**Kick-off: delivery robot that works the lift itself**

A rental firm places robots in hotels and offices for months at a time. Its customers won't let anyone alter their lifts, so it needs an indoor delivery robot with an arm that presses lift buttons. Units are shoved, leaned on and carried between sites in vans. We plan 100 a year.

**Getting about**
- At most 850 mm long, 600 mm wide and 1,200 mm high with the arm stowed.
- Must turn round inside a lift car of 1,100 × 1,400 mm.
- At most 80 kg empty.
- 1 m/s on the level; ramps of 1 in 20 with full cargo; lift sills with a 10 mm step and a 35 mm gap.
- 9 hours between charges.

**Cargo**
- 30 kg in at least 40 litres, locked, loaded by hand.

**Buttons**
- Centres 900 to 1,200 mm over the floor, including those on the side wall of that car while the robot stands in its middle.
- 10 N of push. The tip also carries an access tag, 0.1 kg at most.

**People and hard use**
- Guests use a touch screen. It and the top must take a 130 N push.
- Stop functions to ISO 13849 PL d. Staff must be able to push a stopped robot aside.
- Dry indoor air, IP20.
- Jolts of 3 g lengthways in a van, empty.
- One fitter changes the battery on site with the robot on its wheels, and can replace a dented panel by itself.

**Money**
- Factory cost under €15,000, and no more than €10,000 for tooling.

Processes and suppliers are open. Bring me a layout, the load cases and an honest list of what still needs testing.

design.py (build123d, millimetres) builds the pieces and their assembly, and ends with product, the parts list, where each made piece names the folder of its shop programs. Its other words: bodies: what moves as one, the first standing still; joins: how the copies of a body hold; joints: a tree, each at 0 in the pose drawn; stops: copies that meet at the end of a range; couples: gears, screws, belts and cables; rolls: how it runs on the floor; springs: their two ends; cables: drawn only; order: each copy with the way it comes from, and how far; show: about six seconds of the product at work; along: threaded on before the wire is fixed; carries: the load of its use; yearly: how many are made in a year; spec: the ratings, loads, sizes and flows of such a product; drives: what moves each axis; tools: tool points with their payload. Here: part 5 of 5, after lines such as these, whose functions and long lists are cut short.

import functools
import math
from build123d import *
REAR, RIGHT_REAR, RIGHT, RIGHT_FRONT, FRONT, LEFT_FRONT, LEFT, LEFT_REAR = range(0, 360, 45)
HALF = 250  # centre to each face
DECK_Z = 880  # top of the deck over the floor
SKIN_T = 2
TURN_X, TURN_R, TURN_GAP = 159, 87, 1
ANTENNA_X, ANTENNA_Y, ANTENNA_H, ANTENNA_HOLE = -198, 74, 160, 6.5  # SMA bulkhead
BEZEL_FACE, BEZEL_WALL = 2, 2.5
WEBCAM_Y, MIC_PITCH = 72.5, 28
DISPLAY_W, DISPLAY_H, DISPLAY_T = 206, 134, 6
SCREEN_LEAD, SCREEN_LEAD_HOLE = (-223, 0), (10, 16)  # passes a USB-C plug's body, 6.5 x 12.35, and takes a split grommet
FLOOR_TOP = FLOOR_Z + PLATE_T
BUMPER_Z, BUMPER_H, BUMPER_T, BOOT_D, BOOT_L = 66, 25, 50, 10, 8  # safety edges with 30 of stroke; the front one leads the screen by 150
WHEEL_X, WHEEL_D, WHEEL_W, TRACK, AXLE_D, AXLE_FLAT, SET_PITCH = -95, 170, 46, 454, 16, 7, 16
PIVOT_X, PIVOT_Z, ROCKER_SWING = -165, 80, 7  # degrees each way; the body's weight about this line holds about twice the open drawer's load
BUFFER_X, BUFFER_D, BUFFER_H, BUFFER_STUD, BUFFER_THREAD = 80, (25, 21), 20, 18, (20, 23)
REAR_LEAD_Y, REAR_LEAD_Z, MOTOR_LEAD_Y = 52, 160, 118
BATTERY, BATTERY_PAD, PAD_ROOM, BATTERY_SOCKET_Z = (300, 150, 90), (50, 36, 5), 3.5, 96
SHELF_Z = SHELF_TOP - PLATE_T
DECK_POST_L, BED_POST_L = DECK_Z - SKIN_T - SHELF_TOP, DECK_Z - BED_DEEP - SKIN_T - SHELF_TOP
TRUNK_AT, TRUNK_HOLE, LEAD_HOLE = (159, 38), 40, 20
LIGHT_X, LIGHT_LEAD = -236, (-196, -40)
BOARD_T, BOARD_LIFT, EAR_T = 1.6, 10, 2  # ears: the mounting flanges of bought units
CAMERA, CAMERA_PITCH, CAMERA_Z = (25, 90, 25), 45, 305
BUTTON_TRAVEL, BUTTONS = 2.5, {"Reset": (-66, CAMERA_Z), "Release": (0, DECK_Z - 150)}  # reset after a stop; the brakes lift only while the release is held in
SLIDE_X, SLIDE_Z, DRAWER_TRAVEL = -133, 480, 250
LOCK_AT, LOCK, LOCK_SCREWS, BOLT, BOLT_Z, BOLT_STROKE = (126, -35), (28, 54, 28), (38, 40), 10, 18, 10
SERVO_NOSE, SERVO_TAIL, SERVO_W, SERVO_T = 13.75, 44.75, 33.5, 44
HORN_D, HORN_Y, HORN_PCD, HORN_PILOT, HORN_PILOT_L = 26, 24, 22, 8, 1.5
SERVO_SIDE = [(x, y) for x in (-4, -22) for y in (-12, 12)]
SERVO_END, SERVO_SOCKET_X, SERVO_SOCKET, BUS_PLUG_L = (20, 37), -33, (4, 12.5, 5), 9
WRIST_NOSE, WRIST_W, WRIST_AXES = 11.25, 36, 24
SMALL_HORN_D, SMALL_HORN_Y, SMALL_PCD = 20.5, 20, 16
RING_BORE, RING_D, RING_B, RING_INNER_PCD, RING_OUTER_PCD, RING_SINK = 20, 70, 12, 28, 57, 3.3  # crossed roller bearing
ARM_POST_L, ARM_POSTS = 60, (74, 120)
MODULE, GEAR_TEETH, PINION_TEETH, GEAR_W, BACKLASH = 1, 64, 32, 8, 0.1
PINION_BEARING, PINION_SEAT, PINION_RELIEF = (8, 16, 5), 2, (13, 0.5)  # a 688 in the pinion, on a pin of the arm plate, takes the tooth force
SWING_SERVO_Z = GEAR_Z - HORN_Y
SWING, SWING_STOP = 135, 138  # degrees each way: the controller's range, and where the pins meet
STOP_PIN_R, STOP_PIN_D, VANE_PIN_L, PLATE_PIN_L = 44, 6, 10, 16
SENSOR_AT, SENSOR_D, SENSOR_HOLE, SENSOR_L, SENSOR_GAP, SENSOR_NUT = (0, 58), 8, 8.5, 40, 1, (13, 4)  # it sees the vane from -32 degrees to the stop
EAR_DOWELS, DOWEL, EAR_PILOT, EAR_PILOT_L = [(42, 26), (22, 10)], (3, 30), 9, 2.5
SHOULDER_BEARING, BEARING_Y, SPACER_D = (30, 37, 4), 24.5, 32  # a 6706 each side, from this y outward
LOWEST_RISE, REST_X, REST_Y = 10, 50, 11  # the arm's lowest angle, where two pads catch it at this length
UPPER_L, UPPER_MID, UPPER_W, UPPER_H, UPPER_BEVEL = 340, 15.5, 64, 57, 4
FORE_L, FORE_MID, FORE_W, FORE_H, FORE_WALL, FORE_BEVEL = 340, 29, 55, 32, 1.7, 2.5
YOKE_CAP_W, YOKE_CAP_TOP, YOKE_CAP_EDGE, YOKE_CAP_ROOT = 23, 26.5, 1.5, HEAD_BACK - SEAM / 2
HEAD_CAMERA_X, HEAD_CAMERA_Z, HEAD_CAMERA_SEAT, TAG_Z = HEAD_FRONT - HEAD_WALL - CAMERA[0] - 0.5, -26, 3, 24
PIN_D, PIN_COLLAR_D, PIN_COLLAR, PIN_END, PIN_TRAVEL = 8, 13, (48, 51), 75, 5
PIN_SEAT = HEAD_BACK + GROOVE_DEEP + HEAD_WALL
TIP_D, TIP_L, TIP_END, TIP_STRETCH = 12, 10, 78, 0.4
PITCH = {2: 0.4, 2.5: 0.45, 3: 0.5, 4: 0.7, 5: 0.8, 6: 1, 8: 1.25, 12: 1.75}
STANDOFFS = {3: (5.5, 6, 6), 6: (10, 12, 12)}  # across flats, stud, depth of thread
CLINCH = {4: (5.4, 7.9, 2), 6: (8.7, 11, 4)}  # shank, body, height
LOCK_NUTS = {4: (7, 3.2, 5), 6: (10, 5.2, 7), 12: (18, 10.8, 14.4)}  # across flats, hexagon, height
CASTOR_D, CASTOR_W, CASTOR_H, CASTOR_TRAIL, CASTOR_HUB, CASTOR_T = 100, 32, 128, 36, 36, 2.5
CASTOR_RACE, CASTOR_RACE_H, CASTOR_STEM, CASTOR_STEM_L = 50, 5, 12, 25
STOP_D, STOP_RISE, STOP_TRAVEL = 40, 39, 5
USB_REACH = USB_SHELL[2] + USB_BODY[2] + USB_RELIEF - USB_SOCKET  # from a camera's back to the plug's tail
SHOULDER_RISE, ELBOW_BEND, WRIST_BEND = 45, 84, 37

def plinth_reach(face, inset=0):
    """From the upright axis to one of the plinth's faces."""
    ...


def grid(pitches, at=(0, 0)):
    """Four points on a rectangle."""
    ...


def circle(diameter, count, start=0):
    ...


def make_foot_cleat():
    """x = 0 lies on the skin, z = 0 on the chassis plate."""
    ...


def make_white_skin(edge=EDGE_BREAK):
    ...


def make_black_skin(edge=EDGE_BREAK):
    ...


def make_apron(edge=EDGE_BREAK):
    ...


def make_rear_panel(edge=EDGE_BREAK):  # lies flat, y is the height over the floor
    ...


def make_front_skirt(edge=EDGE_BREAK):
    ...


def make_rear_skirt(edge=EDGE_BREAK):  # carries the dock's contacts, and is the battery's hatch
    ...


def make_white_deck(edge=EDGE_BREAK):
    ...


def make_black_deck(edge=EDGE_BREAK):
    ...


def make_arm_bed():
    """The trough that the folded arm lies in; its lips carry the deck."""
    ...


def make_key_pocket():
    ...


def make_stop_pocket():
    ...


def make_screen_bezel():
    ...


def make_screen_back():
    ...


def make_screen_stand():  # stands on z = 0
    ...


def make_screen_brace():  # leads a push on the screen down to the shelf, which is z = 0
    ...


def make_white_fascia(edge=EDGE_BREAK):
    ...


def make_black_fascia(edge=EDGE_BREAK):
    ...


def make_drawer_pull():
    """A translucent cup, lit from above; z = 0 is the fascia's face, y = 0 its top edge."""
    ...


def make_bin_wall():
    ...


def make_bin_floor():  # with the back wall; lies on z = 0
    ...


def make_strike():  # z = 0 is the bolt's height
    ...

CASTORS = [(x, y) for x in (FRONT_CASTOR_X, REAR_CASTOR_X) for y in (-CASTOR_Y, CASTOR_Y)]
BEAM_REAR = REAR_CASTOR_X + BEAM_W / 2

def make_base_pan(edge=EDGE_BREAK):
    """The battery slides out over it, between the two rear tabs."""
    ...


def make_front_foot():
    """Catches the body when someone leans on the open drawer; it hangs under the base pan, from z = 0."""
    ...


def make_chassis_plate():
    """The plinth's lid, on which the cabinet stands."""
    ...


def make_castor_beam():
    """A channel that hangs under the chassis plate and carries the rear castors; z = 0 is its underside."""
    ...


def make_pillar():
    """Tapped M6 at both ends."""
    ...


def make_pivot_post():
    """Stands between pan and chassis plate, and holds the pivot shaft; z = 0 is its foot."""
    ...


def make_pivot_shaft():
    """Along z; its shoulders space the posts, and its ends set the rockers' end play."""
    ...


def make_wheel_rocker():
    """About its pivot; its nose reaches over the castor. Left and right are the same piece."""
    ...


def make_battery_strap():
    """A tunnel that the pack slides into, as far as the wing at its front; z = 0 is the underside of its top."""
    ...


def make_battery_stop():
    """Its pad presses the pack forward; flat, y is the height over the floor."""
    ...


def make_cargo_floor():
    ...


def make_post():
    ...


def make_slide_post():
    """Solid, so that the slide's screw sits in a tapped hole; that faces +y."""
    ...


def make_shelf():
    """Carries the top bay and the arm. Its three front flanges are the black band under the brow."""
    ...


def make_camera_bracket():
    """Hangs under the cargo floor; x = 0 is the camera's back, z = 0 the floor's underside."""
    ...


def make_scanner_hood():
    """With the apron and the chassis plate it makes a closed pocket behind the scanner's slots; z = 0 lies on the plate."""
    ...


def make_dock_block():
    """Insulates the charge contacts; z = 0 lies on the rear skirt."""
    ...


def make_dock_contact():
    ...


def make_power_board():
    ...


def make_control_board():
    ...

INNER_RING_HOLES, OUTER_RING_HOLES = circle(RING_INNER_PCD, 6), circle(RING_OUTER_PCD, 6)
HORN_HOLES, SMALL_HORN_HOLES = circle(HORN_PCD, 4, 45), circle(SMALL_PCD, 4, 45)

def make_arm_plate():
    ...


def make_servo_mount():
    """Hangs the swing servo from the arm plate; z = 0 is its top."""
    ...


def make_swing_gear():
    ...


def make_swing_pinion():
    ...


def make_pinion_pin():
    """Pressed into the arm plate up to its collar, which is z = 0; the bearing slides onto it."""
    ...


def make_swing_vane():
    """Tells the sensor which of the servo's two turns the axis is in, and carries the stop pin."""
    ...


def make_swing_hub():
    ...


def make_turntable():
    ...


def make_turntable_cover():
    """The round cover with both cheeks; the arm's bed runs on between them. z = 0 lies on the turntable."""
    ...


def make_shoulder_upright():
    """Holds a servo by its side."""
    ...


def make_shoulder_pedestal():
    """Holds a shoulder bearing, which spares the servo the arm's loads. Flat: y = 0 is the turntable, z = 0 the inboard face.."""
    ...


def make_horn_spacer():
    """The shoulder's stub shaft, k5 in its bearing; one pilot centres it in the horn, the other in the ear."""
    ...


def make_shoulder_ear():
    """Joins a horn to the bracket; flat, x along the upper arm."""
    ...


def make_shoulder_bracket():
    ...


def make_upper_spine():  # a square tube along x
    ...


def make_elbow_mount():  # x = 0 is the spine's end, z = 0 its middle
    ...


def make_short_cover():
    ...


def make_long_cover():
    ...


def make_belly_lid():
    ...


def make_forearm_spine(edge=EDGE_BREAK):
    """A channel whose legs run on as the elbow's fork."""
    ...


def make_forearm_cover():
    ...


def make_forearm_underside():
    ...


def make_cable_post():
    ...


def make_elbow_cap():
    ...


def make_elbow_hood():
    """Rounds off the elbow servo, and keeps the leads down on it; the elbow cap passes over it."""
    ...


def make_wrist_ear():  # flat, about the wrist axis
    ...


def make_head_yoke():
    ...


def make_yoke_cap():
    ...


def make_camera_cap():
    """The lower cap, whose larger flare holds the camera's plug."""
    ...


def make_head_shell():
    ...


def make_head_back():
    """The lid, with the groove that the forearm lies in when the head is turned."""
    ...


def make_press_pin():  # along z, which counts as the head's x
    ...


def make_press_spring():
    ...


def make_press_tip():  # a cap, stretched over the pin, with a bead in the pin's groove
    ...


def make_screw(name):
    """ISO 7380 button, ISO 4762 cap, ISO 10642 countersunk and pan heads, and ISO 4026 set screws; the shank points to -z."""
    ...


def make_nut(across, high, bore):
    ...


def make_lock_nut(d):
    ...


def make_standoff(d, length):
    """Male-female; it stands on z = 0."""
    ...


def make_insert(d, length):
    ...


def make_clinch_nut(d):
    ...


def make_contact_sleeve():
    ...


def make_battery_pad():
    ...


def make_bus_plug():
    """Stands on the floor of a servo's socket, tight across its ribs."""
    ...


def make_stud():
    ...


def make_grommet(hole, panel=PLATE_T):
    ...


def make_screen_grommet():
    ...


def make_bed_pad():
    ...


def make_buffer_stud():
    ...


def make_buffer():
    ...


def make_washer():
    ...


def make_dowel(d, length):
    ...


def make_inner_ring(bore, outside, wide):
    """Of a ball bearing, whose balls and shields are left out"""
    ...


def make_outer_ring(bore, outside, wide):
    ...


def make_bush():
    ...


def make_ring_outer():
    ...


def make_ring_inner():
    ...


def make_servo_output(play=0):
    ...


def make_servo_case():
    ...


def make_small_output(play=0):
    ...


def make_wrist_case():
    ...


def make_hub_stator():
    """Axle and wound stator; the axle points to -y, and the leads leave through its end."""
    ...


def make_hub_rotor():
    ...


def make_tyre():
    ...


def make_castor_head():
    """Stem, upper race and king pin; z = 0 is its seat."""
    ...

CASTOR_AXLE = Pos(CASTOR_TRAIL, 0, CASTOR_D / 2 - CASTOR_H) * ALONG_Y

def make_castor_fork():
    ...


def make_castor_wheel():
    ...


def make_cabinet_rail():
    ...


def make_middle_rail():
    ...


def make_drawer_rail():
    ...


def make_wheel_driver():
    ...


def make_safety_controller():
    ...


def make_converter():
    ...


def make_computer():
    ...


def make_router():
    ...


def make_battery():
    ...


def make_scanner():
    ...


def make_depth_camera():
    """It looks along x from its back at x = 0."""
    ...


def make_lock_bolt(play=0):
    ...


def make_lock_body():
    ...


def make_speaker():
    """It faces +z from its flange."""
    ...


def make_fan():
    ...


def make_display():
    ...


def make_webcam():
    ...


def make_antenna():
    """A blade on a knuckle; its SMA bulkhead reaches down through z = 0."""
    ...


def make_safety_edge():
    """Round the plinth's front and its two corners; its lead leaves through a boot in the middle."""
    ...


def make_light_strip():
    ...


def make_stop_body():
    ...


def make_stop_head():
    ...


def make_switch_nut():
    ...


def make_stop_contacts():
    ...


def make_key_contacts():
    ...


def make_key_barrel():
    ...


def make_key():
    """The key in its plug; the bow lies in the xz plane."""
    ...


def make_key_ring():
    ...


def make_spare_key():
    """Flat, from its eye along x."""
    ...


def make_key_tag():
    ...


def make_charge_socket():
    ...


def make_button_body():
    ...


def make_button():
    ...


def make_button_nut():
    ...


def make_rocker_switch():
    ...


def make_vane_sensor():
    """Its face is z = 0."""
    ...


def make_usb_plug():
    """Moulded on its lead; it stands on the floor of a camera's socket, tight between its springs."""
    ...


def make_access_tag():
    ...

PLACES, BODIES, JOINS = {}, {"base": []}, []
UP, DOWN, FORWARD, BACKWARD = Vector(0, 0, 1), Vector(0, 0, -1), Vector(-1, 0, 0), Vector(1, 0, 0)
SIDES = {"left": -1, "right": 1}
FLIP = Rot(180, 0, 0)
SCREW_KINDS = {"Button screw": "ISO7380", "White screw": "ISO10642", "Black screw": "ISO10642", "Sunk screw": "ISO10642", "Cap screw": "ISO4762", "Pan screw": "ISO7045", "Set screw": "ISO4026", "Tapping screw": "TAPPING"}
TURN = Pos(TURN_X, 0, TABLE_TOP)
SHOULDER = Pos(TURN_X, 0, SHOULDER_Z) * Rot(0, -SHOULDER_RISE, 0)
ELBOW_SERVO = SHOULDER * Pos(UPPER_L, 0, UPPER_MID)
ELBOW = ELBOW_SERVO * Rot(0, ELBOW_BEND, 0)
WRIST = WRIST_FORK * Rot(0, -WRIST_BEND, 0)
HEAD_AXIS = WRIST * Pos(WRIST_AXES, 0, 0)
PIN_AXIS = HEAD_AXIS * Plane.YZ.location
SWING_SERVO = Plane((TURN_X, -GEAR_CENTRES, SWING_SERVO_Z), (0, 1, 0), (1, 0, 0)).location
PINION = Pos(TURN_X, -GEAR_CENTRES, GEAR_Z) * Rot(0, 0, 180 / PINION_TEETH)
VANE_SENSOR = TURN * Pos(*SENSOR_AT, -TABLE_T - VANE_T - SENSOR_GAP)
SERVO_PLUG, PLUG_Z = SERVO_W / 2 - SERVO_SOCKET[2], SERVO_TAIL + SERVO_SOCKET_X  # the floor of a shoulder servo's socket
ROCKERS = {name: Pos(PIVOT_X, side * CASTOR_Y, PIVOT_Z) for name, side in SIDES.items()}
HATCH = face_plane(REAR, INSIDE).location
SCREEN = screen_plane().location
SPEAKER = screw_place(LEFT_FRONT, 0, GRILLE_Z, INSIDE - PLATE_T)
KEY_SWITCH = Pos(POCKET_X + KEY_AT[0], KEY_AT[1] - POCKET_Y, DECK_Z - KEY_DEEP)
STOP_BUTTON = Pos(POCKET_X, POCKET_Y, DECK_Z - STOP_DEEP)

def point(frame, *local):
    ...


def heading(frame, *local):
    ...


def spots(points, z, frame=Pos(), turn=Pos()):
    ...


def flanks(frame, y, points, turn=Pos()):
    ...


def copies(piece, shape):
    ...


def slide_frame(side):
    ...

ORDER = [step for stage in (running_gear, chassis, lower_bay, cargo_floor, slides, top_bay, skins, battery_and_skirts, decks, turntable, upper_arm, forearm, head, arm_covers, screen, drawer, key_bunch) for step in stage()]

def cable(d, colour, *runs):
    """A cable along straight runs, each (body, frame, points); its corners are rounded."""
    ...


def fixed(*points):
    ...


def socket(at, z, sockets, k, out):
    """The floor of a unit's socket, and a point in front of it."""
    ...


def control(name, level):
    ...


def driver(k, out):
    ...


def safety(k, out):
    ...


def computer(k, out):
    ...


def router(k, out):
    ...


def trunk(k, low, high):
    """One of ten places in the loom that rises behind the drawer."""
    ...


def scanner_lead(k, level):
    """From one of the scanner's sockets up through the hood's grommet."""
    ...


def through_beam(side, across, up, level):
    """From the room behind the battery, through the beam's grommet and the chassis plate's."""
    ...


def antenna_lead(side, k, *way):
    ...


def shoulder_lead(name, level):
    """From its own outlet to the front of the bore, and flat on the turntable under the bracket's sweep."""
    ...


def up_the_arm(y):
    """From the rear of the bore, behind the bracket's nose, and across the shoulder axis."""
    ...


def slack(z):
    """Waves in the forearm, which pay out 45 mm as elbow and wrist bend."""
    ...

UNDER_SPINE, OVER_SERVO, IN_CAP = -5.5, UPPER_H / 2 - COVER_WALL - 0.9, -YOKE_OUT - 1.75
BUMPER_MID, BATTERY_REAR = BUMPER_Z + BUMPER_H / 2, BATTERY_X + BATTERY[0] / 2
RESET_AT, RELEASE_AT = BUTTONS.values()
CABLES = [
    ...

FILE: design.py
    cable(3, "yellow", fixed((HALF - 33, RESET_AT[0], CAMERA_Z), (190, RESET_AT[0], CAMERA_Z), (118, -146, 262), (112, -192, 250), *safety(5, 24))),
    cable(3, "yellow", fixed((BOOT_L - plinth_reach(FRONT), 0, BUMPER_MID), (-336, 0, BUMPER_MID), (-290, -20, 176), (-60, -100, 180), (-4.5, -MOTOR_LEAD_Y, 176), (-4.5, -MOTOR_LEAD_Y, 214), (-32, -126, 222), *safety(3, 24))),
    cable(3, "yellow", fixed((plinth_reach(REAR, BOOT_L), 0, BUMPER_MID), (276, 0, BUMPER_MID), (284, -80, 56), *through_beam(-1, -3, 0, 244), (166, -66, 246), (150, -120, 250), (104, -138, 250), (-34, -160, 250), *safety(1, 26))),
    cable(3, "grey", fixed(*driver(5, 50), *safety(2, 52))),
    cable(3, "grey", fixed((BATTERY_REAR - 8, -REAR_LEAD_Y, BATTERY_SOCKET_Z), (BEAM_REAR + 22, -REAR_LEAD_Y, BATTERY_SOCKET_Z), *through_beam(-1, 3, 0, 224), (168, -70, 238), (150, -140, 224), *safety(4, 58))),
    cable(4, "yellow", fixed(*scanner_lead(0, 304), (-100, -100, 304), (-56, -192, 260), *safety(0, 48))),
    cable(3, "grey", fixed(*driver(6, 104), *safety(8, 40))),
    cable(3, "yellow", fixed(*safety(9, 16)[::-1], (104, -171, 334), (104, 70, 334), (140, 70, 334), *trunk(2, 334, 782), (142, 61, 782), (128, 44, 782), (103, 36, 782), (103, -161, 794), *control("stop", 798))),
    cable(3, "black", ("base", VANE_SENSOR, [(0, 0, -SENSOR_L), (0, 0, -SENSOR_L - 12)]), fixed((140, 57, 792), (126, 48, 790), (96, 46, 790), (66, 12, 786), (20, -20, 800), *control("vane", 800))),
    cable(3, "black", fixed(*socket(LOCK_AT, FLOOR_TOP, [(LOCK[0] / 2, -10, 7)], 0, 40), (184, 44, 420), *trunk(1, 470, 818), (140, 44, 818), (100, 40, 822), (40, -60, 822), *control("lock", 822))),
    cable(2, "black", fixed((LIGHT_X + 5, LIGHT_LEAD[1], SHELF_Z - 1.6), (LIGHT_X + 12, LIGHT_LEAD[1], SHELF_Z - 1.6), (LIGHT_X + 24, LIGHT_LEAD[1], SHELF_Z - 5), (*LIGHT_LEAD, SHELF_Z - 5), (*LIGHT_LEAD, 780), (-20, -46, 792), *control("light", 792))),
    cable(4, "yellow", fixed(*control("computer", 830)[::-1], (10, 83, 830), (10, 83, 780), computer(0, 0)[1])),
    cable(3, "yellow", fixed(*control("router", 808)[::-1], (-30, -92, 808), (-44, -92, 780), router(3, 0)[0])),
    cable(3, "grey", fixed(*control("data", 816)[::-1], (-14, 110, 816), (-14, 110, 780), computer(1, 0)[1])),
    cable(4, "blue", fixed(*router(2, 32), (-38, -116, 824), (-50, 0, 824), (-50, 128, 824), (-22, 149, 818), *computer(3, 36))),
    antenna_lead(-1, 0, (ANTENNA_X + 10, -116, 790)),
    antenna_lead(1, 1, (-176, -40, 790), (-186, 50, 800)),
    cable(2.5, "black", fixed(*computer(9, 44)[::-1], (-206, -90, 806), (-176, -140, 806), tuple(point(SPEAKER, 0, -21, -20)))),
    cable(4, "black", fixed(*computer(8, 30)[::-1], (*SCREEN_LEAD, 830), (*SCREEN_LEAD, DECK_Z + 14)), ("base", SCREEN, [(0, -50, -44), (0, 0, -44), (0, 0, -BEZEL_FACE - DISPLAY_T - 2)])),
    cable(1.6, "black", ("base", SCREEN, [(0, WEBCAM_Y, -7), (0, WEBCAM_Y, -13), (0, 35, -13)])),
    cable(3, "black", fixed(*control("swing", 808)[::-1], (30, -152, 808), (60, -142, 822), (106, -128, 822), (110, -81, SWING_SERVO_Z)), ("base", SWING_SERVO, [(SERVO_SOCKET_X, 0, -SERVO_PLUG - BUS_PLUG_L)])),
    shoulder_lead("left", 834),
    shoulder_lead("right", 830),
    cable(1.6, "white", fixed(*control("elbow", 826)[::-1], (92, -20, 826), (112, -8, 798), (TURN_X + 3, -1.5, 798)), *up_the_arm(-1.5),
          ("upper arm", SHOULDER, [(256, -20, -3), (274, -22, 32)]), ("upper arm", ELBOW_SERVO, [(-52, 0, OVER_SERVO), (SERVO_SOCKET_X, 0, OVER_SERVO), (SERVO_SOCKET_X, 0, SERVO_PLUG + BUS_PLUG_L)])),
    cable(1.6, "white", fixed(*control("wrist", 820)[::-1], (96, -26, 820), (112, -12, 802), (TURN_X + 3, -4.5, 802)), *up_the_arm(-4.5),
          ("upper arm", SHOULDER, [(256, -24, -3), (276, -25, 30), (292, -18, UPPER_MID + 19)]), ("upper arm", ELBOW_SERVO, [(-14, -18, 19), (14, -12, 19), (24, -10, 2)]),
          ("forearm", ELBOW, [(30, -6, 24), *slack(FORE_MID - 2), (FORE_L - 46, 0, FORE_MID)]), ("wrist", WRIST, [(-24, 0, 6), (4 - WRIST_NOSE - BUS_PLUG_L, 0, 6)])),
    cable(3.5, "black", fixed(*computer(6, 20)[::-1], (-38, 126, 830), (30, 126, 830), (74, 70, 777), (104, 0, 777), (TURN_X + 3, 3.5, 777)), *up_the_arm(3.5),
          ("upper arm", SHOULDER, [(256, 23, -3), (274, 24, 30), (292, 18, UPPER_MID + 19)]), ("upper arm", ELBOW_SERVO, [(-14, 18, 19), (25, 11, 19)]),
          ("forearm", ELBOW, [(30, 12, 23), *slack(FORE_MID + 4), (FORE_L - 50, 10, FORE_MID)]), ("wrist", WRIST, [(-22, 10, 4), (-22, 4, IN_CAP)]),
          ("head", HEAD_AXIS, [(-YOKE_CAP_W / 2 - 4, 0, IN_CAP), (0.5, 0, IN_CAP), (7, 0, HEAD_CAMERA_Z), (HEAD_CAMERA_X - USB_REACH, 0, HEAD_CAMERA_Z)])),
]

if __name__ == "__main__":
    assembly = Compound(children=[
        *copies("Base pan", make_base_pan()),  # Base pan
        *copies("Front foot", make_front_foot()),  # Front foot
        *copies("Pillar", make_pillar()),  # Pillar
        *copies("Pivot shaft", make_pivot_shaft()),  # Pivot shaft
        *copies("Pivot post", make_pivot_post()),  # Pivot post
        *copies("Wheel rocker", make_wheel_rocker()),  # Wheel rocker
        *copies("Buffer stud", make_buffer_stud()),  # Buffer stud
        *copies("Buffer", make_buffer()),  # Buffer
        *copies("Washer", make_washer()),  # Washer
        *copies("Bush", make_bush()),  # Bush
        *copies("Hub stator", make_hub_stator()),  # Hub stator
        *copies("Hub rotor", make_hub_rotor()),  # Hub rotor
        *copies("Tyre", make_tyre()),  # Tyre
        *copies("Battery", make_battery()),  # Battery
        *copies("Battery strap", make_battery_strap()),  # Battery strap
        *copies("Battery stop", make_battery_stop()),  # Battery stop
        *copies("Battery pad", make_battery_pad()),  # Battery pad
        *copies("Chassis plate", make_chassis_plate()),  # Chassis plate
        *copies("Foot cleat", make_foot_cleat()),  # Foot cleat
        *copies("Post", make_post()),  # Post
        *copies("Slide post", make_slide_post()),  # Slide post
        *copies("Small grommet", make_grommet(LEAD_HOLE)),  # Small grommet
        *copies("Castor beam", make_castor_beam()),  # Castor beam
        *copies("Clinch nut M6", make_clinch_nut(6)),  # Clinch nut M6
        *copies("Lock nut M12", make_lock_nut(12)),  # Lock nut M12
        *copies("Castor head", make_castor_head()),  # Castor head
        *copies("Castor fork", make_castor_fork()),  # Castor fork
        *copies("Castor wheel", make_castor_wheel()),  # Castor wheel
        *copies("Scanner", make_scanner()),  # Scanner
        *copies("Scanner hood", make_scanner_hood()),  # Scanner hood
        *copies("Hood grommet", make_grommet(LEAD_HOLE, SKIN_T)),  # Hood grommet
        *copies("Wheel driver", make_wheel_driver()),  # Wheel driver
        *copies("Converter", make_converter()),  # Converter
        *copies("Safety controller", make_safety_controller()),  # Safety controller
        *copies("Board standoff", make_standoff(3, BOARD_LIFT)),  # Board standoff
        *copies("Power board", make_power_board()),  # Power board
        *copies("Cargo floor", make_cargo_floor()),  # Cargo floor
        *copies("Camera bracket", make_camera_bracket()),  # Camera bracket
        *copies("Depth camera", make_depth_camera()),  # Depth camera
        *copies("USB plug", make_usb_plug()),  # USB plug
        *copies("Lock body", make_lock_body()),  # Lock body
        *copies("Lock bolt", make_lock_bolt()),  # Lock bolt
        *copies("Large grommet", make_grommet(TRUNK_HOLE)),  # Large grommet
        *copies("Cabinet rail", make_cabinet_rail()),  # Cabinet rail
        *copies("Middle rail", make_middle_rail()),  # Middle rail
        *copies("Shelf", make_shelf()),  # Shelf
        *copies("Light strip", make_light_strip()),  # Light strip
        *copies("Speaker", make_speaker()),  # Speaker
        *copies("Arm standoff", make_standoff(6, ARM_POST_L)),  # Arm standoff
        *copies("Lock nut M6", make_lock_nut(6)),  # Lock nut M6
        *copies("Computer", make_computer()),  # Computer
        *copies("Router", make_router()),  # Router
        *copies("Control board", make_control_board()),  # Control board
        *copies("Arm plate", make_arm_plate()),  # Arm plate
        *copies("Swing bearing outer", make_ring_outer()),  # Swing bearing outer
        *copies("Swing bearing inner", make_ring_inner()),  # Swing bearing inner
        *copies("Swing gear", make_swing_gear()),  # Swing gear
        *copies("Servo case", make_servo_case()),  # Servo case
        *copies("Servo output", make_servo_output()),  # Servo output
        *copies("Swing pinion", make_swing_pinion()),  # Swing pinion
        *copies("Pinion pin", make_pinion_pin()),  # Pinion pin
        *copies("Stop pin", make_dowel(STOP_PIN_D, PLATE_PIN_L)),  # Stop pin
        *copies("Vane sensor", make_vane_sensor()),  # Vane sensor
        *copies("Sensor nut", make_nut(*SENSOR_NUT, SENSOR_D)),  # Sensor nut
        *copies("Pinion bearing inner", make_inner_ring(*PINION_BEARING)),  # Pinion bearing inner
        *copies("Pinion bearing outer", make_outer_ring(*PINION_BEARING)),  # Pinion bearing outer
        *copies("Servo mount", make_servo_mount()),  # Servo mount
        *copies("Bed standoff", make_standoff(3, BED_POST_L)),  # Bed standoff
        *copies("Deck standoff", make_standoff(3, DECK_POST_L)),  # Deck standoff
        *copies("White skin", make_white_skin()),  # White skin
        *copies("Black skin", make_black_skin()),  # Black skin
        *copies("Apron", make_apron()),  # Apron
        *copies("Front skirt", make_front_skirt()),  # Front skirt
        *copies("Rear skirt", make_rear_skirt()),  # Rear skirt
        *copies("Safety edge", make_safety_edge()),  # Safety edge
        *copies("Dock block", make_dock_block()),  # Dock block
        *copies("Insert M3", make_insert(3, 4)),  # Insert M3
        *copies("Dock contact", make_dock_contact()),  # Dock contact
        *copies("Contact sleeve", make_contact_sleeve()),  # Contact sleeve
        *copies("Rear panel", make_rear_panel()),  # Rear panel
        *copies("Fan", make_fan()),  # Fan
        *copies("Lock nut M4", make_lock_nut(4)),  # Lock nut M4
        *copies("Charge socket", make_charge_socket()),  # Charge socket
        *copies("Socket nut", make_nut(18, 2, 16)),  # Socket nut
        *copies("Rocker switch", make_rocker_switch()),  # Rocker switch
        *copies("Reset body", make_button_body()),  # Reset body
        *copies("Reset button", make_button()),  # Reset button
        *copies("Reset nut", make_button_nut()),  # Reset nut
        *copies("Release body", make_button_body()),  # Release body
        *copies("Release button", make_button()),  # Release button
        *copies("Release nut", make_button_nut()),  # Release nut
        *copies("Arm bed", make_arm_bed()),  # Arm bed
        *copies("Bed pad", make_bed_pad()),  # Bed pad
        *copies("White deck", make_white_deck()),  # White deck
        *copies("White stud", make_stud()),  # White stud
        *copies("Key pocket", make_key_pocket()),  # Key pocket
        *copies("Nut M3", make_nut(5.5, 2.4, 3)),  # Nut M3
        *copies("Key barrel", make_key_barrel()),  # Key barrel
        *copies("Key", make_key()),  # Key
        *copies("Key switch nut", make_switch_nut()),  # Key switch nut
        *copies("Key contacts", make_key_contacts()),  # Key contacts
        *copies("Screen grommet", make_screen_grommet()),  # Screen grommet
        *copies("Screen stand", make_screen_stand()),  # Screen stand

        *copies("Screen brace", make_screen_brace()),  # Screen brace
        *copies("Antenna", make_antenna()),  # Antenna
        *copies("Antenna nut", make_nut(8, 2, 6.35)),  # Antenna nut
        *copies("Black deck", make_black_deck()),  # Black deck
        *copies("Black stud", make_stud()),  # Black stud
        *copies("Stop pocket", make_stop_pocket()),  # Stop pocket
        *copies("Stop body", make_stop_body()),  # Stop body
        *copies("Stop head", make_stop_head()),  # Stop head
        *copies("Stop nut", make_switch_nut()),  # Stop nut
        *copies("Stop contacts", make_stop_contacts()),  # Stop contacts
        *copies("Swing hub", make_swing_hub()),  # Swing hub
        *copies("Turntable", make_turntable()),  # Turntable
        *copies("Swing vane", make_swing_vane()),  # Swing vane
        *copies("Vane pin", make_dowel(STOP_PIN_D, VANE_PIN_L)),  # Vane pin
        *copies("Shoulder upright", make_shoulder_upright()),  # Shoulder upright
        *copies("Bus plug", make_bus_plug()),  # Bus plug
        *copies("Shoulder pedestal", make_shoulder_pedestal()),  # Shoulder pedestal
        *copies("Shoulder bearing inner", make_inner_ring(*SHOULDER_BEARING)),  # Shoulder bearing inner
        *copies("Shoulder bearing outer", make_outer_ring(*SHOULDER_BEARING)),  # Shoulder bearing outer
        *copies("Horn spacer", make_horn_spacer()),  # Horn spacer
        *copies("Shoulder ear", make_shoulder_ear()),  # Shoulder ear
        *copies("Turntable cover", make_turntable_cover()),  # Turntable cover
        *copies("Elbow mount", make_elbow_mount()),  # Elbow mount
        *copies("Shoulder bracket", make_shoulder_bracket()),  # Shoulder bracket
        *copies("Dowel", make_dowel(*DOWEL)),  # Dowel
        *copies("Upper spine", make_upper_spine()),  # Upper spine
        *copies("Forearm spine", make_forearm_spine()),  # Forearm spine
        *copies("Elbow cap", make_elbow_cap()),  # Elbow cap
        *copies("Elbow hood", make_elbow_hood()),  # Elbow hood
        *copies("Wrist case", make_wrist_case()),  # Wrist case
        *copies("Wrist output", make_small_output()),  # Wrist output
        *copies("Wrist ear", make_wrist_ear()),  # Wrist ear
        *copies("Forearm cover", make_forearm_cover()),  # Forearm cover
        *copies("Forearm underside", make_forearm_underside()),  # Forearm underside
        *copies("Cable post", make_cable_post()),  # Cable post
        *copies("Head back", make_head_back()),  # Head back
        *copies("Head yoke", make_head_yoke()),  # Head yoke
        *copies("Yoke cap", make_yoke_cap()),  # Yoke cap
        *copies("Camera cap", make_camera_cap()),  # Camera cap
        *copies("Head shell", make_head_shell()),  # Head shell
        *copies("Access tag", make_access_tag()),  # Access tag
        *copies("Press pin", make_press_pin()),  # Press pin
        *copies("Press spring", make_press_spring()),  # Press spring
        *copies("Press tip", make_press_tip()),  # Press tip
        *copies("Short cover", make_short_cover()),  # Short cover
        *copies("Long cover", make_long_cover()),  # Long cover
        *copies("Belly lid", make_belly_lid()),  # Belly lid
        *copies("Screen bezel", make_screen_bezel()),  # Screen bezel
        *copies("Display", make_display()),  # Display
        *copies("Webcam", make_webcam()),  # Webcam
        *copies("Screen back", make_screen_back()),  # Screen back
        *copies("Insert M4", make_insert(4, 6)),  # Insert M4
        *copies("Bin wall", make_bin_wall()),  # Bin wall
        *copies("Bin floor", make_bin_floor()),  # Bin floor
        *copies("Strike", make_strike()),  # Strike
        *copies("Clinch nut M4", make_clinch_nut(4)),  # Clinch nut M4
        *copies("Drawer rail", make_drawer_rail()),  # Drawer rail
        *copies("White fascia", make_white_fascia()),  # White fascia
        *copies("Black fascia", make_black_fascia()),  # Black fascia
        *copies("Drawer pull", make_drawer_pull()),  # Drawer pull
        *copies("Spare key", make_spare_key()),  # Spare key
        *copies("Key tag", make_key_tag()),  # Key tag
        *copies("Key ring", make_key_ring()),  # Key ring
        *copies("Black screw M3x6", make_screw("ISO10642 M3x6")),  # Black screw M3x6
        *copies("Button screw M2.5x5", make_screw("ISO7380 M2.5x5")),  # Button screw M2.5x5
        *copies("Button screw M2.5x6", make_screw("ISO7380 M2.5x6")),  # Button screw M2.5x6
        *copies("Button screw M2.5x12", make_screw("ISO7380 M2.5x12")),  # Button screw M2.5x12
        *copies("Button screw M3x5", make_screw("ISO7380 M3x5")),  # Button screw M3x5
        *copies("Button screw M3x6", make_screw("ISO7380 M3x6")),  # Button screw M3x6
        *copies("Button screw M3x8", make_screw("ISO7380 M3x8")),  # Button screw M3x8
        *copies("Button screw M3x10", make_screw("ISO7380 M3x10")),  # Button screw M3x10
        *copies("Button screw M3x12", make_screw("ISO7380 M3x12")),  # Button screw M3x12
        *copies("Button screw M4x6", make_screw("ISO7380 M4x6")),  # Button screw M4x6
        *copies("Button screw M4x8", make_screw("ISO7380 M4x8")),  # Button screw M4x8
        *copies("Button screw M4x10", make_screw("ISO7380 M4x10")),  # Button screw M4x10
        *copies("Button screw M4x16", make_screw("ISO7380 M4x16")),  # Button screw M4x16
        *copies("Button screw M4x20", make_screw("ISO7380 M4x20")),  # Button screw M4x20
        *copies("Button screw M4x25", make_screw("ISO7380 M4x25")),  # Button screw M4x25
        *copies("Button screw M5x16", make_screw("ISO7380 M5x16")),  # Button screw M5x16
        *copies("Button screw M6x12", make_screw("ISO7380 M6x12")),  # Button screw M6x12
        *copies("Button screw M6x16", make_screw("ISO7380 M6x16")),  # Button screw M6x16
        *copies("Button screw M6x20", make_screw("ISO7380 M6x20")),  # Button screw M6x20
        *copies("Button screw M8x20", make_screw("ISO7380 M8x20")),  # Button screw M8x20
        *copies("Cap screw M2.5x8", make_screw("ISO4762 M2.5x8")),  # Cap screw M2.5x8
        *copies("Cap screw M2.5x16", make_screw("ISO4762 M2.5x16")),  # Cap screw M2.5x16
        *copies("Cap screw M2.5x22", make_screw("ISO4762 M2.5x22")),  # Cap screw M2.5x22
        *copies("Cap screw M3x8", make_screw("ISO4762 M3x8")),  # Cap screw M3x8
        *copies("Cap screw M3x16", make_screw("ISO4762 M3x16")),  # Cap screw M3x16
        *copies("Cap screw M3x22", make_screw("ISO4762 M3x22")),  # Cap screw M3x22
        *copies("Pan screw M2x6", make_screw("ISO7045 M2x6")),  # Pan screw M2x6
        *copies("Pan screw M2x8", make_screw("ISO7045 M2x8")),  # Pan screw M2x8
        *copies("Set screw M6x12", make_screw("ISO4026 M6x12")),  # Set screw M6x12
        *copies("Sunk screw M2x5", make_screw("ISO10642 M2x5")),  # Sunk screw M2x5
        *copies("Sunk screw M2.5x8", make_screw("ISO10642 M2.5x8")),  # Sunk screw M2.5x8
        *copies("Tapping screw 2.2x6.5", make_screw("TAPPING 2.2x6.5")),  # Tapping screw 2.2x6.5
        *copies("Tapping screw 2.2x9.5", make_screw("TAPPING 2.2x9.5")),  # Tapping screw 2.2x9.5
        *copies("Tapping screw 2.9x9.5", make_screw("TAPPING 2.9x9.5")),  # Tapping screw 2.9x9.5
        *copies("White screw M2x6", make_screw("ISO10642 M2x6")),  # White screw M2x6
        *copies("White screw M3x6", make_screw("ISO10642 M3x6")),  # White screw M3x6
    ])

# ---- The product

WHITE, BLACK, GREY = "#eef0ee paint", "#26272a paint", "dark grey paint"
SHEET, ALLOY, STEEL = "aluminium 5052-H32", "aluminium 6061-T6", "mild steel S235"
MADE = [
    (SHEET, WHITE, "White skin", "White deck", "White fascia", "Apron", "Rear panel", "Arm bed", "Screen stand", "Head yoke"),
    (SHEET, BLACK, "Black skin", "Black deck", "Black fascia", "Shelf"),
    (SHEET, GREY, "Front skirt", "Rear skirt", "Cargo floor"),
    (SHEET, "black anodised aluminium", "Shoulder upright", "Forearm spine", "Camera bracket", "Screen brace", "Scanner hood"),
    (ALLOY, WHITE, "Turntable"),
    (ALLOY, "black anodised aluminium", "Shoulder pedestal"),
    (ALLOY, "aluminium", "Pillar", "Pivot post", "Wheel rocker", "Arm plate", "Servo mount", "Swing hub", "Horn spacer", "Shoulder ear", "Shoulder bracket", "Elbow mount", "Wrist ear", "Press pin"),
    ("aluminium 6063-T6", "aluminium", "Post", "Slide post", "Upper spine"),
    (STEEL, GREY, "Base pan", "Chassis plate", "Foot cleat", "Castor beam", "Battery stop"),
    ("steel DC01", GREY, "Battery strap", "Bin wall", "Bin floor", "Strike"),
    ("steel C45", "ground steel", "Pivot shaft"),
    ("steel C45", "blackened steel", "Swing gear", "Swing pinion", "Pinion pin"),
    (STEEL, "blackened steel", "Swing vane"),
    ("spring steel", "steel", "Press spring"),
    ("brass C360", "brass", "Dock contact"),
    ("PA12", WHITE, "Key pocket", "Screen bezel", "Screen back", "Turntable cover", "Short cover", "Long cover", "Belly lid", "Forearm cover", "Head shell", "Head back", "Yoke cap", "Camera cap"),
    ("PA12", BLACK, "Stop pocket", "Elbow cap", "Forearm underside", "Cable post", "Dock block", "Front foot"),
    ("PA12", GREY, "Elbow hood"),
    ("resin", "#8f9be0 plastic", "Drawer pull"),
    ("silicone", "grey rubber", "Press tip"),
    ("FR4", "green", "Power board", "Control board"),
]


def threads(d, places, deep, male=False, pitch=None):
    """Threads that run from each place against its z."""
    return [{"male": male, "d": d, "pitch": pitch or PITCH[d], "from": p.position, "to": point(p, 0, 0, -deep)} for p in places]


def bought(name, material, finish, grams, *lists):
    return {"bought": name, "material": material, "finish": finish, "grams": grams, **({"threads": sum(lists, [])} if lists else {})}


def standoff(d, length, grams):
    across, stud, deep = STANDOFFS[d]
    return bought(f"hexagon spacer M{d} x {length}, stud and tapped end, {across} across flats, zinc-plated steel", "steel", "zinc steel", grams, threads(d, [Pos()], stud, True), threads(d, [Pos(0, 0, length)], deep))


SERVO = "smart servo actuator 12 V, 272:1, stall 10.6 N m at 4.4 A, 30 rpm, absolute encoder, RS-485"
WRIST_SERVO = "two-axis smart servo actuator 12 V, 257:1, stall 1.8 N m at 1.4 A, 64 rpm, absolute encoders, RS-485"
HUB_MOTOR = "hub motor 170 mm, brushless 24 V 150 W, 5 N m rated, 15 N m peak, Hall sensors, encoder and spring-applied brake 8 N m"
BUFFER = "rubber foot with stud 25 x 20, M6 x 18, 26 kg"
CASTOR = "swivel castor, stem or bolt hole 100 x 32, M12 x 25, 80 kg"
SLIDE = "ball-bearing drawer slide 45 x 250, full extension, 45 kg"
BEARING = "bolted crossed roller bearing 20 x 70 x 12, static 8.35 kN"
THIN_BEARING = "ball bearing 6706 ZZ, 30 x 37 x 4, static 0.95 kN"
BUTTON = "panel push button 16 mm, momentary, flush, 3 A"
STOP = "emergency stop switch for a 22 mm hole, mushroom 40 mm, twist to release, 2 NC, 10 A"
KEY = "key switch for a 22 mm hole, off and on, 1 NO, 10 A"
LATCH = "solenoid latch 12 V 0.6 A, sprung bolt, 10 mm stroke, with door switch"
SOCKET = "round charging socket M16, 3 pins, 7 A, rear mounting"
SENSOR = "inductive proximity sensor M8 x 1, 40 long, flush, 2 mm, 10 to 30 V, NPN, with two nuts"
ANTENNA = "blade antenna 2.4 and 5 GHz, 5 dBi, on an SMA bulkhead"
BOUGHT = {
    "Servo case": bought(SERVO, "aluminium", "black plastic", 145, threads(2.5, spots(SERVO_SIDE, SERVO_W / 2) + spots(SERVO_SIDE, -SERVO_W / 2, turn=FLIP), 5),
                         threads(2.5, [Pos(-SERVO_TAIL, y, z) * Rot(0, -90, 0) for y, z in grid(SERVO_END[::-1])], 5)),
    "Servo output": bought(SERVO, "aluminium", "black anodised aluminium", 20, threads(2.5, flanks(Pos(), HORN_Y, circle(HORN_PCD, 8)), 5)),
    "Wrist case": bought(WRIST_SERVO, "pa6", "black plastic", 86),
    "Wrist output": bought(WRIST_SERVO, "aluminium", "black anodised aluminium", 8, threads(2, spots(SMALL_HORN_HOLES, SMALL_HORN_Y) + spots(SMALL_HORN_HOLES, -SMALL_HORN_Y, turn=FLIP), 4.5)),
    "Swing bearing outer": bought(BEARING, "bearing steel", "ground steel", 205),
    "Swing bearing inner": bought(BEARING, "bearing steel", "ground steel", 85, threads(3, spots(INNER_RING_HOLES, RING_B), RING_B)),
    "Hub stator": bought(HUB_MOTOR, "steel", "steel", 1500),
    "Hub rotor": bought(HUB_MOTOR, "aluminium", "black paint", 1050),
    "Tyre": bought(HUB_MOTOR, "rubber", "black rubber", 450),
    "Shoulder bearing inner": bought(THIN_BEARING, "bearing steel", "ground steel", 3),
    "Shoulder bearing outer": bought(THIN_BEARING, "bearing steel", "ground steel", 4.6),
    "Bush": bought("flanged sintered bush 20 x 26 x 15, flange 32 x 3", "sintered bronze", "bronze", 26.9),
    "Washer": bought("large or penny washer M8, 30 x 1.5, zinc steel", "zinc steel", "zinc steel", 7.7),
    "Buffer stud": bought(BUFFER, "zinc steel", "zinc steel", 9.9, threads(6, [FLIP], BUFFER_STUD, True)),
    "Buffer": bought(BUFFER, "rubber", "black rubber", 9),
    "Castor head": bought(CASTOR, "zinc steel", "zinc steel", 82, threads(CASTOR_STEM, [FLIP], CASTOR_STEM_L, True)),
    "Castor fork": bought(CASTOR, "zinc steel", "zinc steel", 155),
    "Castor wheel": bought(CASTOR, "rubber", "grey", 230),
    "Cabinet rail": bought(SLIDE, "zinc steel", "zinc steel", 134),
    "Middle rail": bought(SLIDE, "zinc steel", "zinc steel", 127),
    "Drawer rail": bought(SLIDE, "zinc steel", "zinc steel", 102),
    "Lock body": bought(LATCH, "zinc steel", "zinc steel", 130),
    "Lock bolt": bought(LATCH, "steel", "steel", 20),
    "Battery": bought("lithium-ion battery pack 7S 25.9 V 30 Ah, 40 A, with protection board, thermistor and fuel gauge on CAN", "abs", "blue plastic", 6500),
    "Wheel driver": bought("two-channel brushless motor driver 24 V, 15 A a channel, 30 A peak, two brake outputs with a release input, encoder and Hall outputs, CAN", "aluminium", "black anodised aluminium", 420),
    "Safety controller": bought("programmable safety controller 24 V 3 W, ISO 13849 PL d, two-channel stop, two 8k2 edge inputs, scanner inputs, speed monitor for two encoders, monitored reset and feedback, CAN", "pa6", "yellow plastic", 260),
    "Converter": bought("DC-DC converter 24 V to 12 V 20 A, 95% efficient", "aluminium", "aluminium", 280),
    "Computer": bought("fanless embedded computer 12 V 20 W, with audio amplifier", "aluminium", "black anodised aluminium", 560),
    "Router": bought("Wi-Fi and LTE router 12 V 4 W", "aluminium", "grey paint", 130),
    "Scanner": bought("safety laser scanner 80 x 80 x 86, 24 V 5 W, ISO 13849 PL d, switched protective fields to 3 m, two safety outputs, range data to 25 m on Ethernet", "abs", "black plastic", 500),
    "Depth camera": bought("stereo depth camera 90 x 25 x 25, USB 5 V 2 W", "aluminium", "aluminium", 72, threads(3, [Pos(0, y, 0) * Rot(0, -90, 0) for y in (-CAMERA_PITCH / 2, CAMERA_PITCH / 2)], 5)),
    "Display": bought("touch display 8.9 inch, 1920 x 1200, USB-C 5 V 4 W, with adhesive frame", "glass", "#101116 plastic", 310),
    "Webcam": bought("camera module with two microphones, USB 5 V 1 W", "abs", "black plastic", 5),
    "Speaker": bought("loudspeaker 2 inch, square flange, 8 ohm 5 W", "steel", "black paint", 105),
    "Fan": bought("case fan 60 mm, 15 thick, 12 V 1.5 W", "pbt", "black plastic", 41),
    "Light strip": bought("LED strip 100 mm, blue, 12 V 1 W, self-adhesive", "silicone", "#8f9bff plastic", 3),
    "Safety edge": bought("safety edge 50 x 25, 30 mm stroke, pressure switch with 8k2 end resistor, self-adhesive, cut and mitred", "rubber", "black rubber", 380),
    "Antenna": bought(ANTENNA, "abs", "black plastic", 28, threads(6.35, [Pos()], 12, True, 0.7)),
    "Antenna nut": bought(ANTENNA, "brass", "brass", 0.4, threads(6.35, [Pos(0, 0, 2)], 2, pitch=0.7)),
    "Stop body": bought(STOP, "pa6", "black plastic", 14, threads(22, [Pos()], 13, True, 1.5)),
    "Stop head": bought(STOP, "pa6", "#d8261c plastic", 14),
    "Stop nut": bought(STOP, "pa6", "grey plastic", 4, threads(22, [Pos()], 6, pitch=1.5)),
    "Stop contacts": bought(STOP, "pa6", "grey plastic", 28),
    "Key barrel": bought(KEY, "zinc alloy", "chrome", 12, threads(22, [Pos()], 13, True, 1.5)),
    "Key": bought(KEY, "zinc alloy", "nickel", 24),
    "Key switch nut": bought(KEY, "pa6", "grey plastic", 2.5, threads(22, [Pos()], 6, pitch=1.5)),
    "Key contacts": bought(KEY, "pa6", "grey plastic", 20),
    "Key ring": bought("split key ring 24 mm", "steel", "nickel", 2),
    "Spare key": bought("spare key for the key switch", "brass", "nickel", 8),
    "Key tag": bought("key tag 57 x 20", "abs", "black plastic", 3),
    "Access tag": bought("RFID disc tag 25 mm, 13.56 MHz, self-adhesive", "pvc", "white plastic", 0.6),
    "Charge socket": bought(SOCKET, "zinc alloy", "nickel", 10, threads(16, [Pos(0, 0, 11.5)], 11.5, True, 1)),
    "Socket nut": bought(SOCKET, "brass", "nickel", 1.4, threads(16, [Pos(0, 0, 2)], 2, pitch=1)),
    **{f"{name} body": bought(BUTTON, "stainless steel 304", "stainless steel", 13.7, threads(16, [Pos()], 15, True, 1)) for name in BUTTONS},
    **{f"{name} button": bought(BUTTON, "stainless steel 304", "stainless steel", 2.3) for name in BUTTONS},
    **{f"{name} nut": bought(BUTTON, "brass", "nickel", 2.4, threads(16, [Pos(0, 0, -SKIN_T)], 3, pitch=1)) for name in BUTTONS},
    "Rocker switch": bought("round rocker switch, hole 20, on-off, 10 A 250 V", "pa6", "black plastic", 4),
    "Small grommet": bought("rubber grommet for a 20 mm hole, 20 x 15, 3 mm panel", "rubber", "black rubber", 2),
    "Hood grommet": bought("rubber grommet for a 20 mm hole, 20 x 15, 2 mm panel", "rubber", "black rubber", 1.8),
    "Screen grommet": bought("split oval rubber grommet for a 16 x 10 hole, 2 mm panel", "rubber", "black rubber", 0.9),
    "Large grommet": bought("rubber grommet for a 40 mm hole, 40 x 31, 3 mm panel", "rubber", "black rubber", 6),
    "Battery pad": bought("self-adhesive EPDM foam strip 50 x 36 x 5", "foam", "black rubber", 1.3),
    "Contact sleeve": bought("round brass spacer, bore 4.2, outside 6, 9 long", "brass", "brass", 1.1),
    "Bus plug": bought("four-pin crimp housing, 2.5 mm pitch, keyed", "pa6", "white plastic", 0.4),
    "USB plug": bought("USB-C plug, straight, moulded on its lead", "pvc", "black plastic", 2.5),
    "Vane sensor": bought(SENSOR, "brass", "nickel", 12, threads(SENSOR_D, [Pos()], SENSOR_L - 6, True, 1)),
    "Sensor nut": bought(SENSOR, "brass", "nickel", 3, threads(SENSOR_D, [Pos(0, 0, SENSOR_NUT[1])], SENSOR_NUT[1], pitch=1)),
    "Board standoff": standoff(3, BOARD_LIFT, 2),
    "Bed standoff": standoff(3, BED_POST_L, 17.5),
    "Deck standoff": standoff(3, DECK_POST_L, 22.6),
    "Arm standoff": standoff(6, ARM_POST_L, 41),
    "Bed pad": {"bought": "FOOT 20x6"},
    "Stop pin": {"bought": "ISO2338 6x16"},
    "Vane pin": {"bought": "ISO2338 6x10"},
    "Dowel": {"bought": "ISO2338 3x30"},
    "Pinion bearing inner": {"bought": "BEARING 688"},
    "Pinion bearing outer": {"bought": "BEARING 688"},
    "White stud": {"bought": "STUD M3x10", "finish": WHITE},
    "Black stud": {"bought": "STUD M3x10", "finish": BLACK},
    **{f"Clinch nut M{d}": {"bought": f"CLINCH M{d}"} for d in CLINCH},
    "Insert M3": {"bought": "INSERT M3x4"},
    "Insert M4": {"bought": "INSERT M4x6"},
    "Nut M3": {"bought": "ISO4032 M3"},
    **{f"Lock nut M{d}": {"bought": f"ISO10511 M{d}"} for d in LOCK_NUTS},
    **{piece: {"bought": f"{SCREW_KINDS[kind]} {size}"} for piece in PLACES for kind, _, size in [piece.rpartition(" ")] if kind in SCREW_KINDS},
    **{piece: {"bought": f"ISO10642 {piece.split()[-1]}", "finish": WHITE} for piece in ("White screw M2x6", "Sunk screw M2.5x8", "White screw M3x6")},
    "Black screw M3x6": {"bought": "ISO10642 M3x6", "finish": BLACK},
}


def joint(name, kind, on, frame, axis, span=None, moves=None, **more):
    return {"name": name, "type": kind, "on": on, "moves": moves or name, "at": frame.position, "axis": heading(frame, *axis), **({"range": span} if span else {}), **more}


STAGE = DRAWER_TRAVEL / 2  # each rail of the slides
JOINTS = [
    joint("swing", "hinge", "base", TURN, UP, [-SWING, SWING], "turntable"),
    joint("swing pinion", "hinge", "base", PINION, UP),
    joint("shoulder", "hinge", "turntable", SHOULDER, (0, 1, 0), [SHOULDER_RISE - 179, SHOULDER_RISE - LOWEST_RISE], "upper arm"),
    joint("elbow", "hinge", "upper arm", ELBOW, (0, 1, 0), [-ELBOW_BEND, 170 - ELBOW_BEND], "forearm"),
    joint("wrist", "hinge", "forearm", WRIST, (0, 1, 0), [WRIST_BEND - 100, WRIST_BEND + 100]),
    joint("head turn", "hinge", "wrist", HEAD_AXIS, UP, [-90, 90], "head"),
    joint("press pin", "slide", "head", PIN_AXIS * Pos(0, 0, PIN_COLLAR[1]), DOWN, [0, PIN_TRAVEL]),
    joint("lock bolt", "slide", "base", Pos(*LOCK_AT, FLOOR_TOP + BOLT_Z), (0, -1, 0), [0, BOLT_STROKE]),
    joint("left middle rail", "slide", "base", slide_frame(-1), BACKWARD, [0, STAGE], after={"lock bolt": BOLT_STROKE}),
    joint("right middle rail", "slide", "base", slide_frame(1), BACKWARD, [0, STAGE], after={"lock bolt": BOLT_STROKE, "left middle rail": STAGE}),
    joint("drawer", "slide", "left middle rail", slide_frame(-1), BACKWARD, [0, STAGE], after={"lock bolt": BOLT_STROKE, "left middle rail": STAGE, "right middle rail": STAGE}),
    joint("stop head", "slide", "base", STOP_BUTTON, DOWN, [0, STOP_TRAVEL]),
    joint("key", "hinge", "base", KEY_SWITCH, UP, [0, 90]),
    *[joint(f"{name.lower()} button", "slide", "base", HATCH * Pos(*at, SKIN_T), DOWN, [0, BUTTON_TRAVEL]) for name, at in BUTTONS.items()],
]
for name, side in SIDES.items():
    # The floor sets a rocker's angle: as its castor climbs a step, its drive wheel stays pressed down
    JOINTS += [joint(f"{name} rocker", "hinge", "base", ROCKERS[name], (0, 1, 0), [-ROCKER_SWING, ROCKER_SWING], holds_by="load"),
               joint(f"{name} wheel", "hinge", f"{name} rocker", Pos(WHEEL_X, side * TRACK / 2, WHEEL_D / 2), (0, -1, 0))]
for k, (top, on) in enumerate(zip(spots(CASTORS, CASTOR_H), ("left rocker", "right rocker", "base", "base")), 1):
    JOINTS += [joint(f"castor fork {k}", "hinge", on, top, UP), joint(f"castor wheel {k}", "hinge", f"castor fork {k}", top * CASTOR_AXLE, DOWN)]


def drive(name, fixed, moving, rated, peak, speed, brake=False):
    return {"joint": name, "by": [fixed, moving], "rated": rated, "peak": peak, "speed": speed, "brake": brake}


product = {
    "name": "Indoor delivery robot with a button-pressing arm",
    "yearly": 100,
    "pieces": {**{piece: {"folder": piece.lower().replace(" ", "_"), "material": material, "finish": finish} for material, finish, *pieces in MADE for piece in pieces}, **BOUGHT},
    "bodies": BODIES,
    # Machine screws without a lock nut go in with medium threadlocker. The swing gears are greased; the servo mount is tightened last, where the pinion's pin has centred it.
    "joins": JOINS,
    "joints": JOINTS,  # each arm joint has its own whole range; the controller keeps the links off each other and off the cabinet
    "stops": [{"joint": "press pin", "at": 0, "between": ["Press pin-1", "Head shell-1"]}, {"joint": "press pin", "at": PIN_TRAVEL, "between": ["Press pin-1", "Head back-1"]},
              *[{"joint": "swing", "at": at, "between": ["Vane pin-1", f"Stop pin-{k}"]} for k, at in ((1, SWING_STOP), (2, -SWING_STOP))],
              {"joint": "shoulder", "at": SHOULDER_RISE - LOWEST_RISE, "between": ["Belly lid-1", "Bed pad-2"]},
              *[{"joint": f"{name} rocker", "at": at, "between": [f"Buffer-{2 * k + n}", "Chassis plate-1"]} for k, name in enumerate(SIDES) for n, at in ((1, ROCKER_SWING), (2, -ROCKER_SWING))]],
    "couples": [{"follows": "swing pinion", "drive": "swing", "ratio": -GEAR_TEETH / PINION_TEETH, "between": ["Swing pinion-1", "Swing gear-1"]}],
    "springs": [{"copy": "Press spring-1", "from": ["head", point(PIN_AXIS, 0, 0, PIN_SEAT)], "to": ["press pin", point(PIN_AXIS, 0, 0, PIN_COLLAR[0])]}],
    "rolls": {"along": FORWARD, "wheels": [["left wheel", "Tyre-1"], ["right wheel", "Tyre-2"], *[[f"castor wheel {k}", f"Castor wheel-{k}"] for k in range(1, 5)]]},
    "drives": [  # a servo is rated at a third of its stall torque, for the seconds that the arm is out; stowed, the arm lies on its pad
        drive("swing", "Servo case-1", "Servo output-1", 6.8, 20, 80),  # through the 2:1 pair; at power-up the vane sensor tells the servo's two turns apart
        drive("shoulder", "Servo case-2", "Servo output-2", 7, 21, 120),  # the sum of two servos, one in each cheek; one is named
        drive("elbow", "Servo case-4", "Servo output-4", 3.5, 10.6, 120),
        drive("wrist", "Wrist case-1", "Wrist output-1", 0.6, 1.8, 240),
        drive("head turn", "Wrist case-1", "Wrist output-2", 0.6, 1.8, 240),
        drive("left wheel", "Hub stator-1", "Hub rotor-1", 5, 15, 780, brake=True),
        drive("right wheel", "Hub stator-2", "Hub rotor-2", 5, 15, 780, brake=True),
        drive("lock bolt", "Lock body-1", "Lock bolt-1", 5, 12, 200),
    ],
    "tools": [{"on": "Press tip-1", "at": point(PIN_AXIS, 0, 0, TIP_END), "payload_kg": 0.1}],
    # Supply rails
    # 25.9 V, 40 A, battery to power board: main fuse 30 A, then the main relay, whose coil the key switch and the rocker close. After key-off the safety controller holds it until the arm is stowed.
    # Charge, 29.4 V, 7 A: dock and socket each have their own ideal diode and 10 A fuse, so neither makes the other live. Both are sensed, and the cord's third pin bars driving. The pack reports on CAN.
    # 25.9 V drive rail, 30 A peak, to the wheel driver: two relays in series. A small relay of its own precharges it through 47 ohm.
    # 25.9 V arm rail, 10 A peak, to the arm converter: one relay, and a small one that precharges it through 22 ohm. The second channel is the stop relay on the control board.
    # The safety controller works all six, and takes the stop button's two channels, both 8k2 safety edges, the scanner's two outputs, both wheels' encoders and the reset button.
    # Before each start it closes the relays one by one and reads back the drive rail, the point between its two relays, the arm rail and the servo rail: any welded contact bars the start.
    # A stop cuts wheels and arm at once, and starts no move. The wheel brakes close. The stop relay shorts the servo rail through 0.47 ohm, so the arm sinks on its motors at some 60 degrees a second at most.
    # The safety controller watches the speed and picks the scanner's field to suit: 0.9 m at 1.16 m/s, for 0.2 s of reaction and 0.56 m of braking at 1.2 m/s2, which the tyres' grip allows.
    # With a field entered, in reverse, turning on the spot or docking it allows 0.15 m/s: 0.1 s of reaction and the braking then take 25 of an edge's 30 mm. Suppressors at 30 V let the relays drop fast.
    # Brake release, 2 A, from ahead of the main relay through the rear button to the wheel driver: the robot can be pushed only while that is held in, and can't drive meanwhile.
    # 12 V servo rail, 20 A peak, from the arm converter through the stop relay, and on through a fuse for each lead: swing 5 A, each shoulder servo 5 A, elbow 4 A, wrist 3 A.
    # 12 V logic rail, 5 A, logic converter to the fan and the control board, which feeds computer, router and vane sensor. The scanner takes 25.9 V from the safety controller.
    # 5 V, 3 A, from the computer's USB sockets: three depth cameras, display and webcam. 3.3 V, 0.2 A, on the control board.
    # Hub motors with Hall sensors, encoders and brakes: one lead each to the wheel driver. Without power the brakes hold. CAN runs from the control board by wheel driver and safety controller to the battery.
    # Servos with their own drivers and encoders: each has its own bus lead and plug; all but the swing servo's pass the bore, and those of elbow and wrist are flat.
    # The arm has no brakes: without power it sinks onto the pads behind the shoulder, or into its bed.
    # Lock with its door switch, vane sensor and light strip: own leads to the control board. Scanner, router and speaker: own leads to the computer. Antennas: coaxial leads to the router.
    # Cores: 4 mm2 from the battery, 2.5 mm2 on the drive and arm rails, 0.33 mm2 to each servo. A lead of several cores is one cable; ties, lugs and most plugs are left out
    "cables": CABLES,
    "order": ORDER,
    "show": [
        {"move": {"shoulder": -35, "elbow": 52, "wrist": -17}, "seconds": 0.7},
        {"move": {"swing": 60, "head turn": -60}, "seconds": 1},
        {"move": {"swing": 0, "head turn": 0}, "seconds": 1},
        {"move": {"shoulder": 0, "elbow": 0, "wrist": 0}, "seconds": 0.7},
        {"move": {"shoulder": 1, "elbow": -2, "wrist": 1, "press pin": PIN_TRAVEL}, "seconds": 0.3},
        {"move": {"shoulder": -100, "elbow": 80, "wrist": 30, "press pin": 0}, "seconds": 0.9},
        {"move": {"shoulder": SHOULDER_RISE - 179, "elbow": 170 - ELBOW_BEND, "wrist": WRIST_BEND - 30}, "seconds": 0.4},
        {"move": {"roll": 400, "lock bolt": BOLT_STROKE}, "seconds": 1},
        {"move": {"left middle rail": STAGE, "right middle rail": STAGE, "drawer": STAGE}, "seconds": 0.8},
    ],
    "carries": [{"on": ["Bin floor-1"], "newtons": 300}],
    "spec": {"grams": 65000, "volts": 25.9, "watts": 80, "ip": 20, "run_hours": 9,  # the mass is an estimate, the watts are the mean draw
             "mates": [["Screen stand-1", "VESA 75"]],
             "loads": [{"on": "Press tip-1", "newtons": 10, "way": heading(PIN_AXIS, 0, 0, -1), "at": point(PIN_AXIS, 0, 0, TIP_END)},
                       {"on": "Screen bezel-1", "newtons": 130, "way": BACKWARD, "at": point(SCREEN, 0, WEBCAM_Y, 0)}]},  # more than this moves the robot
}
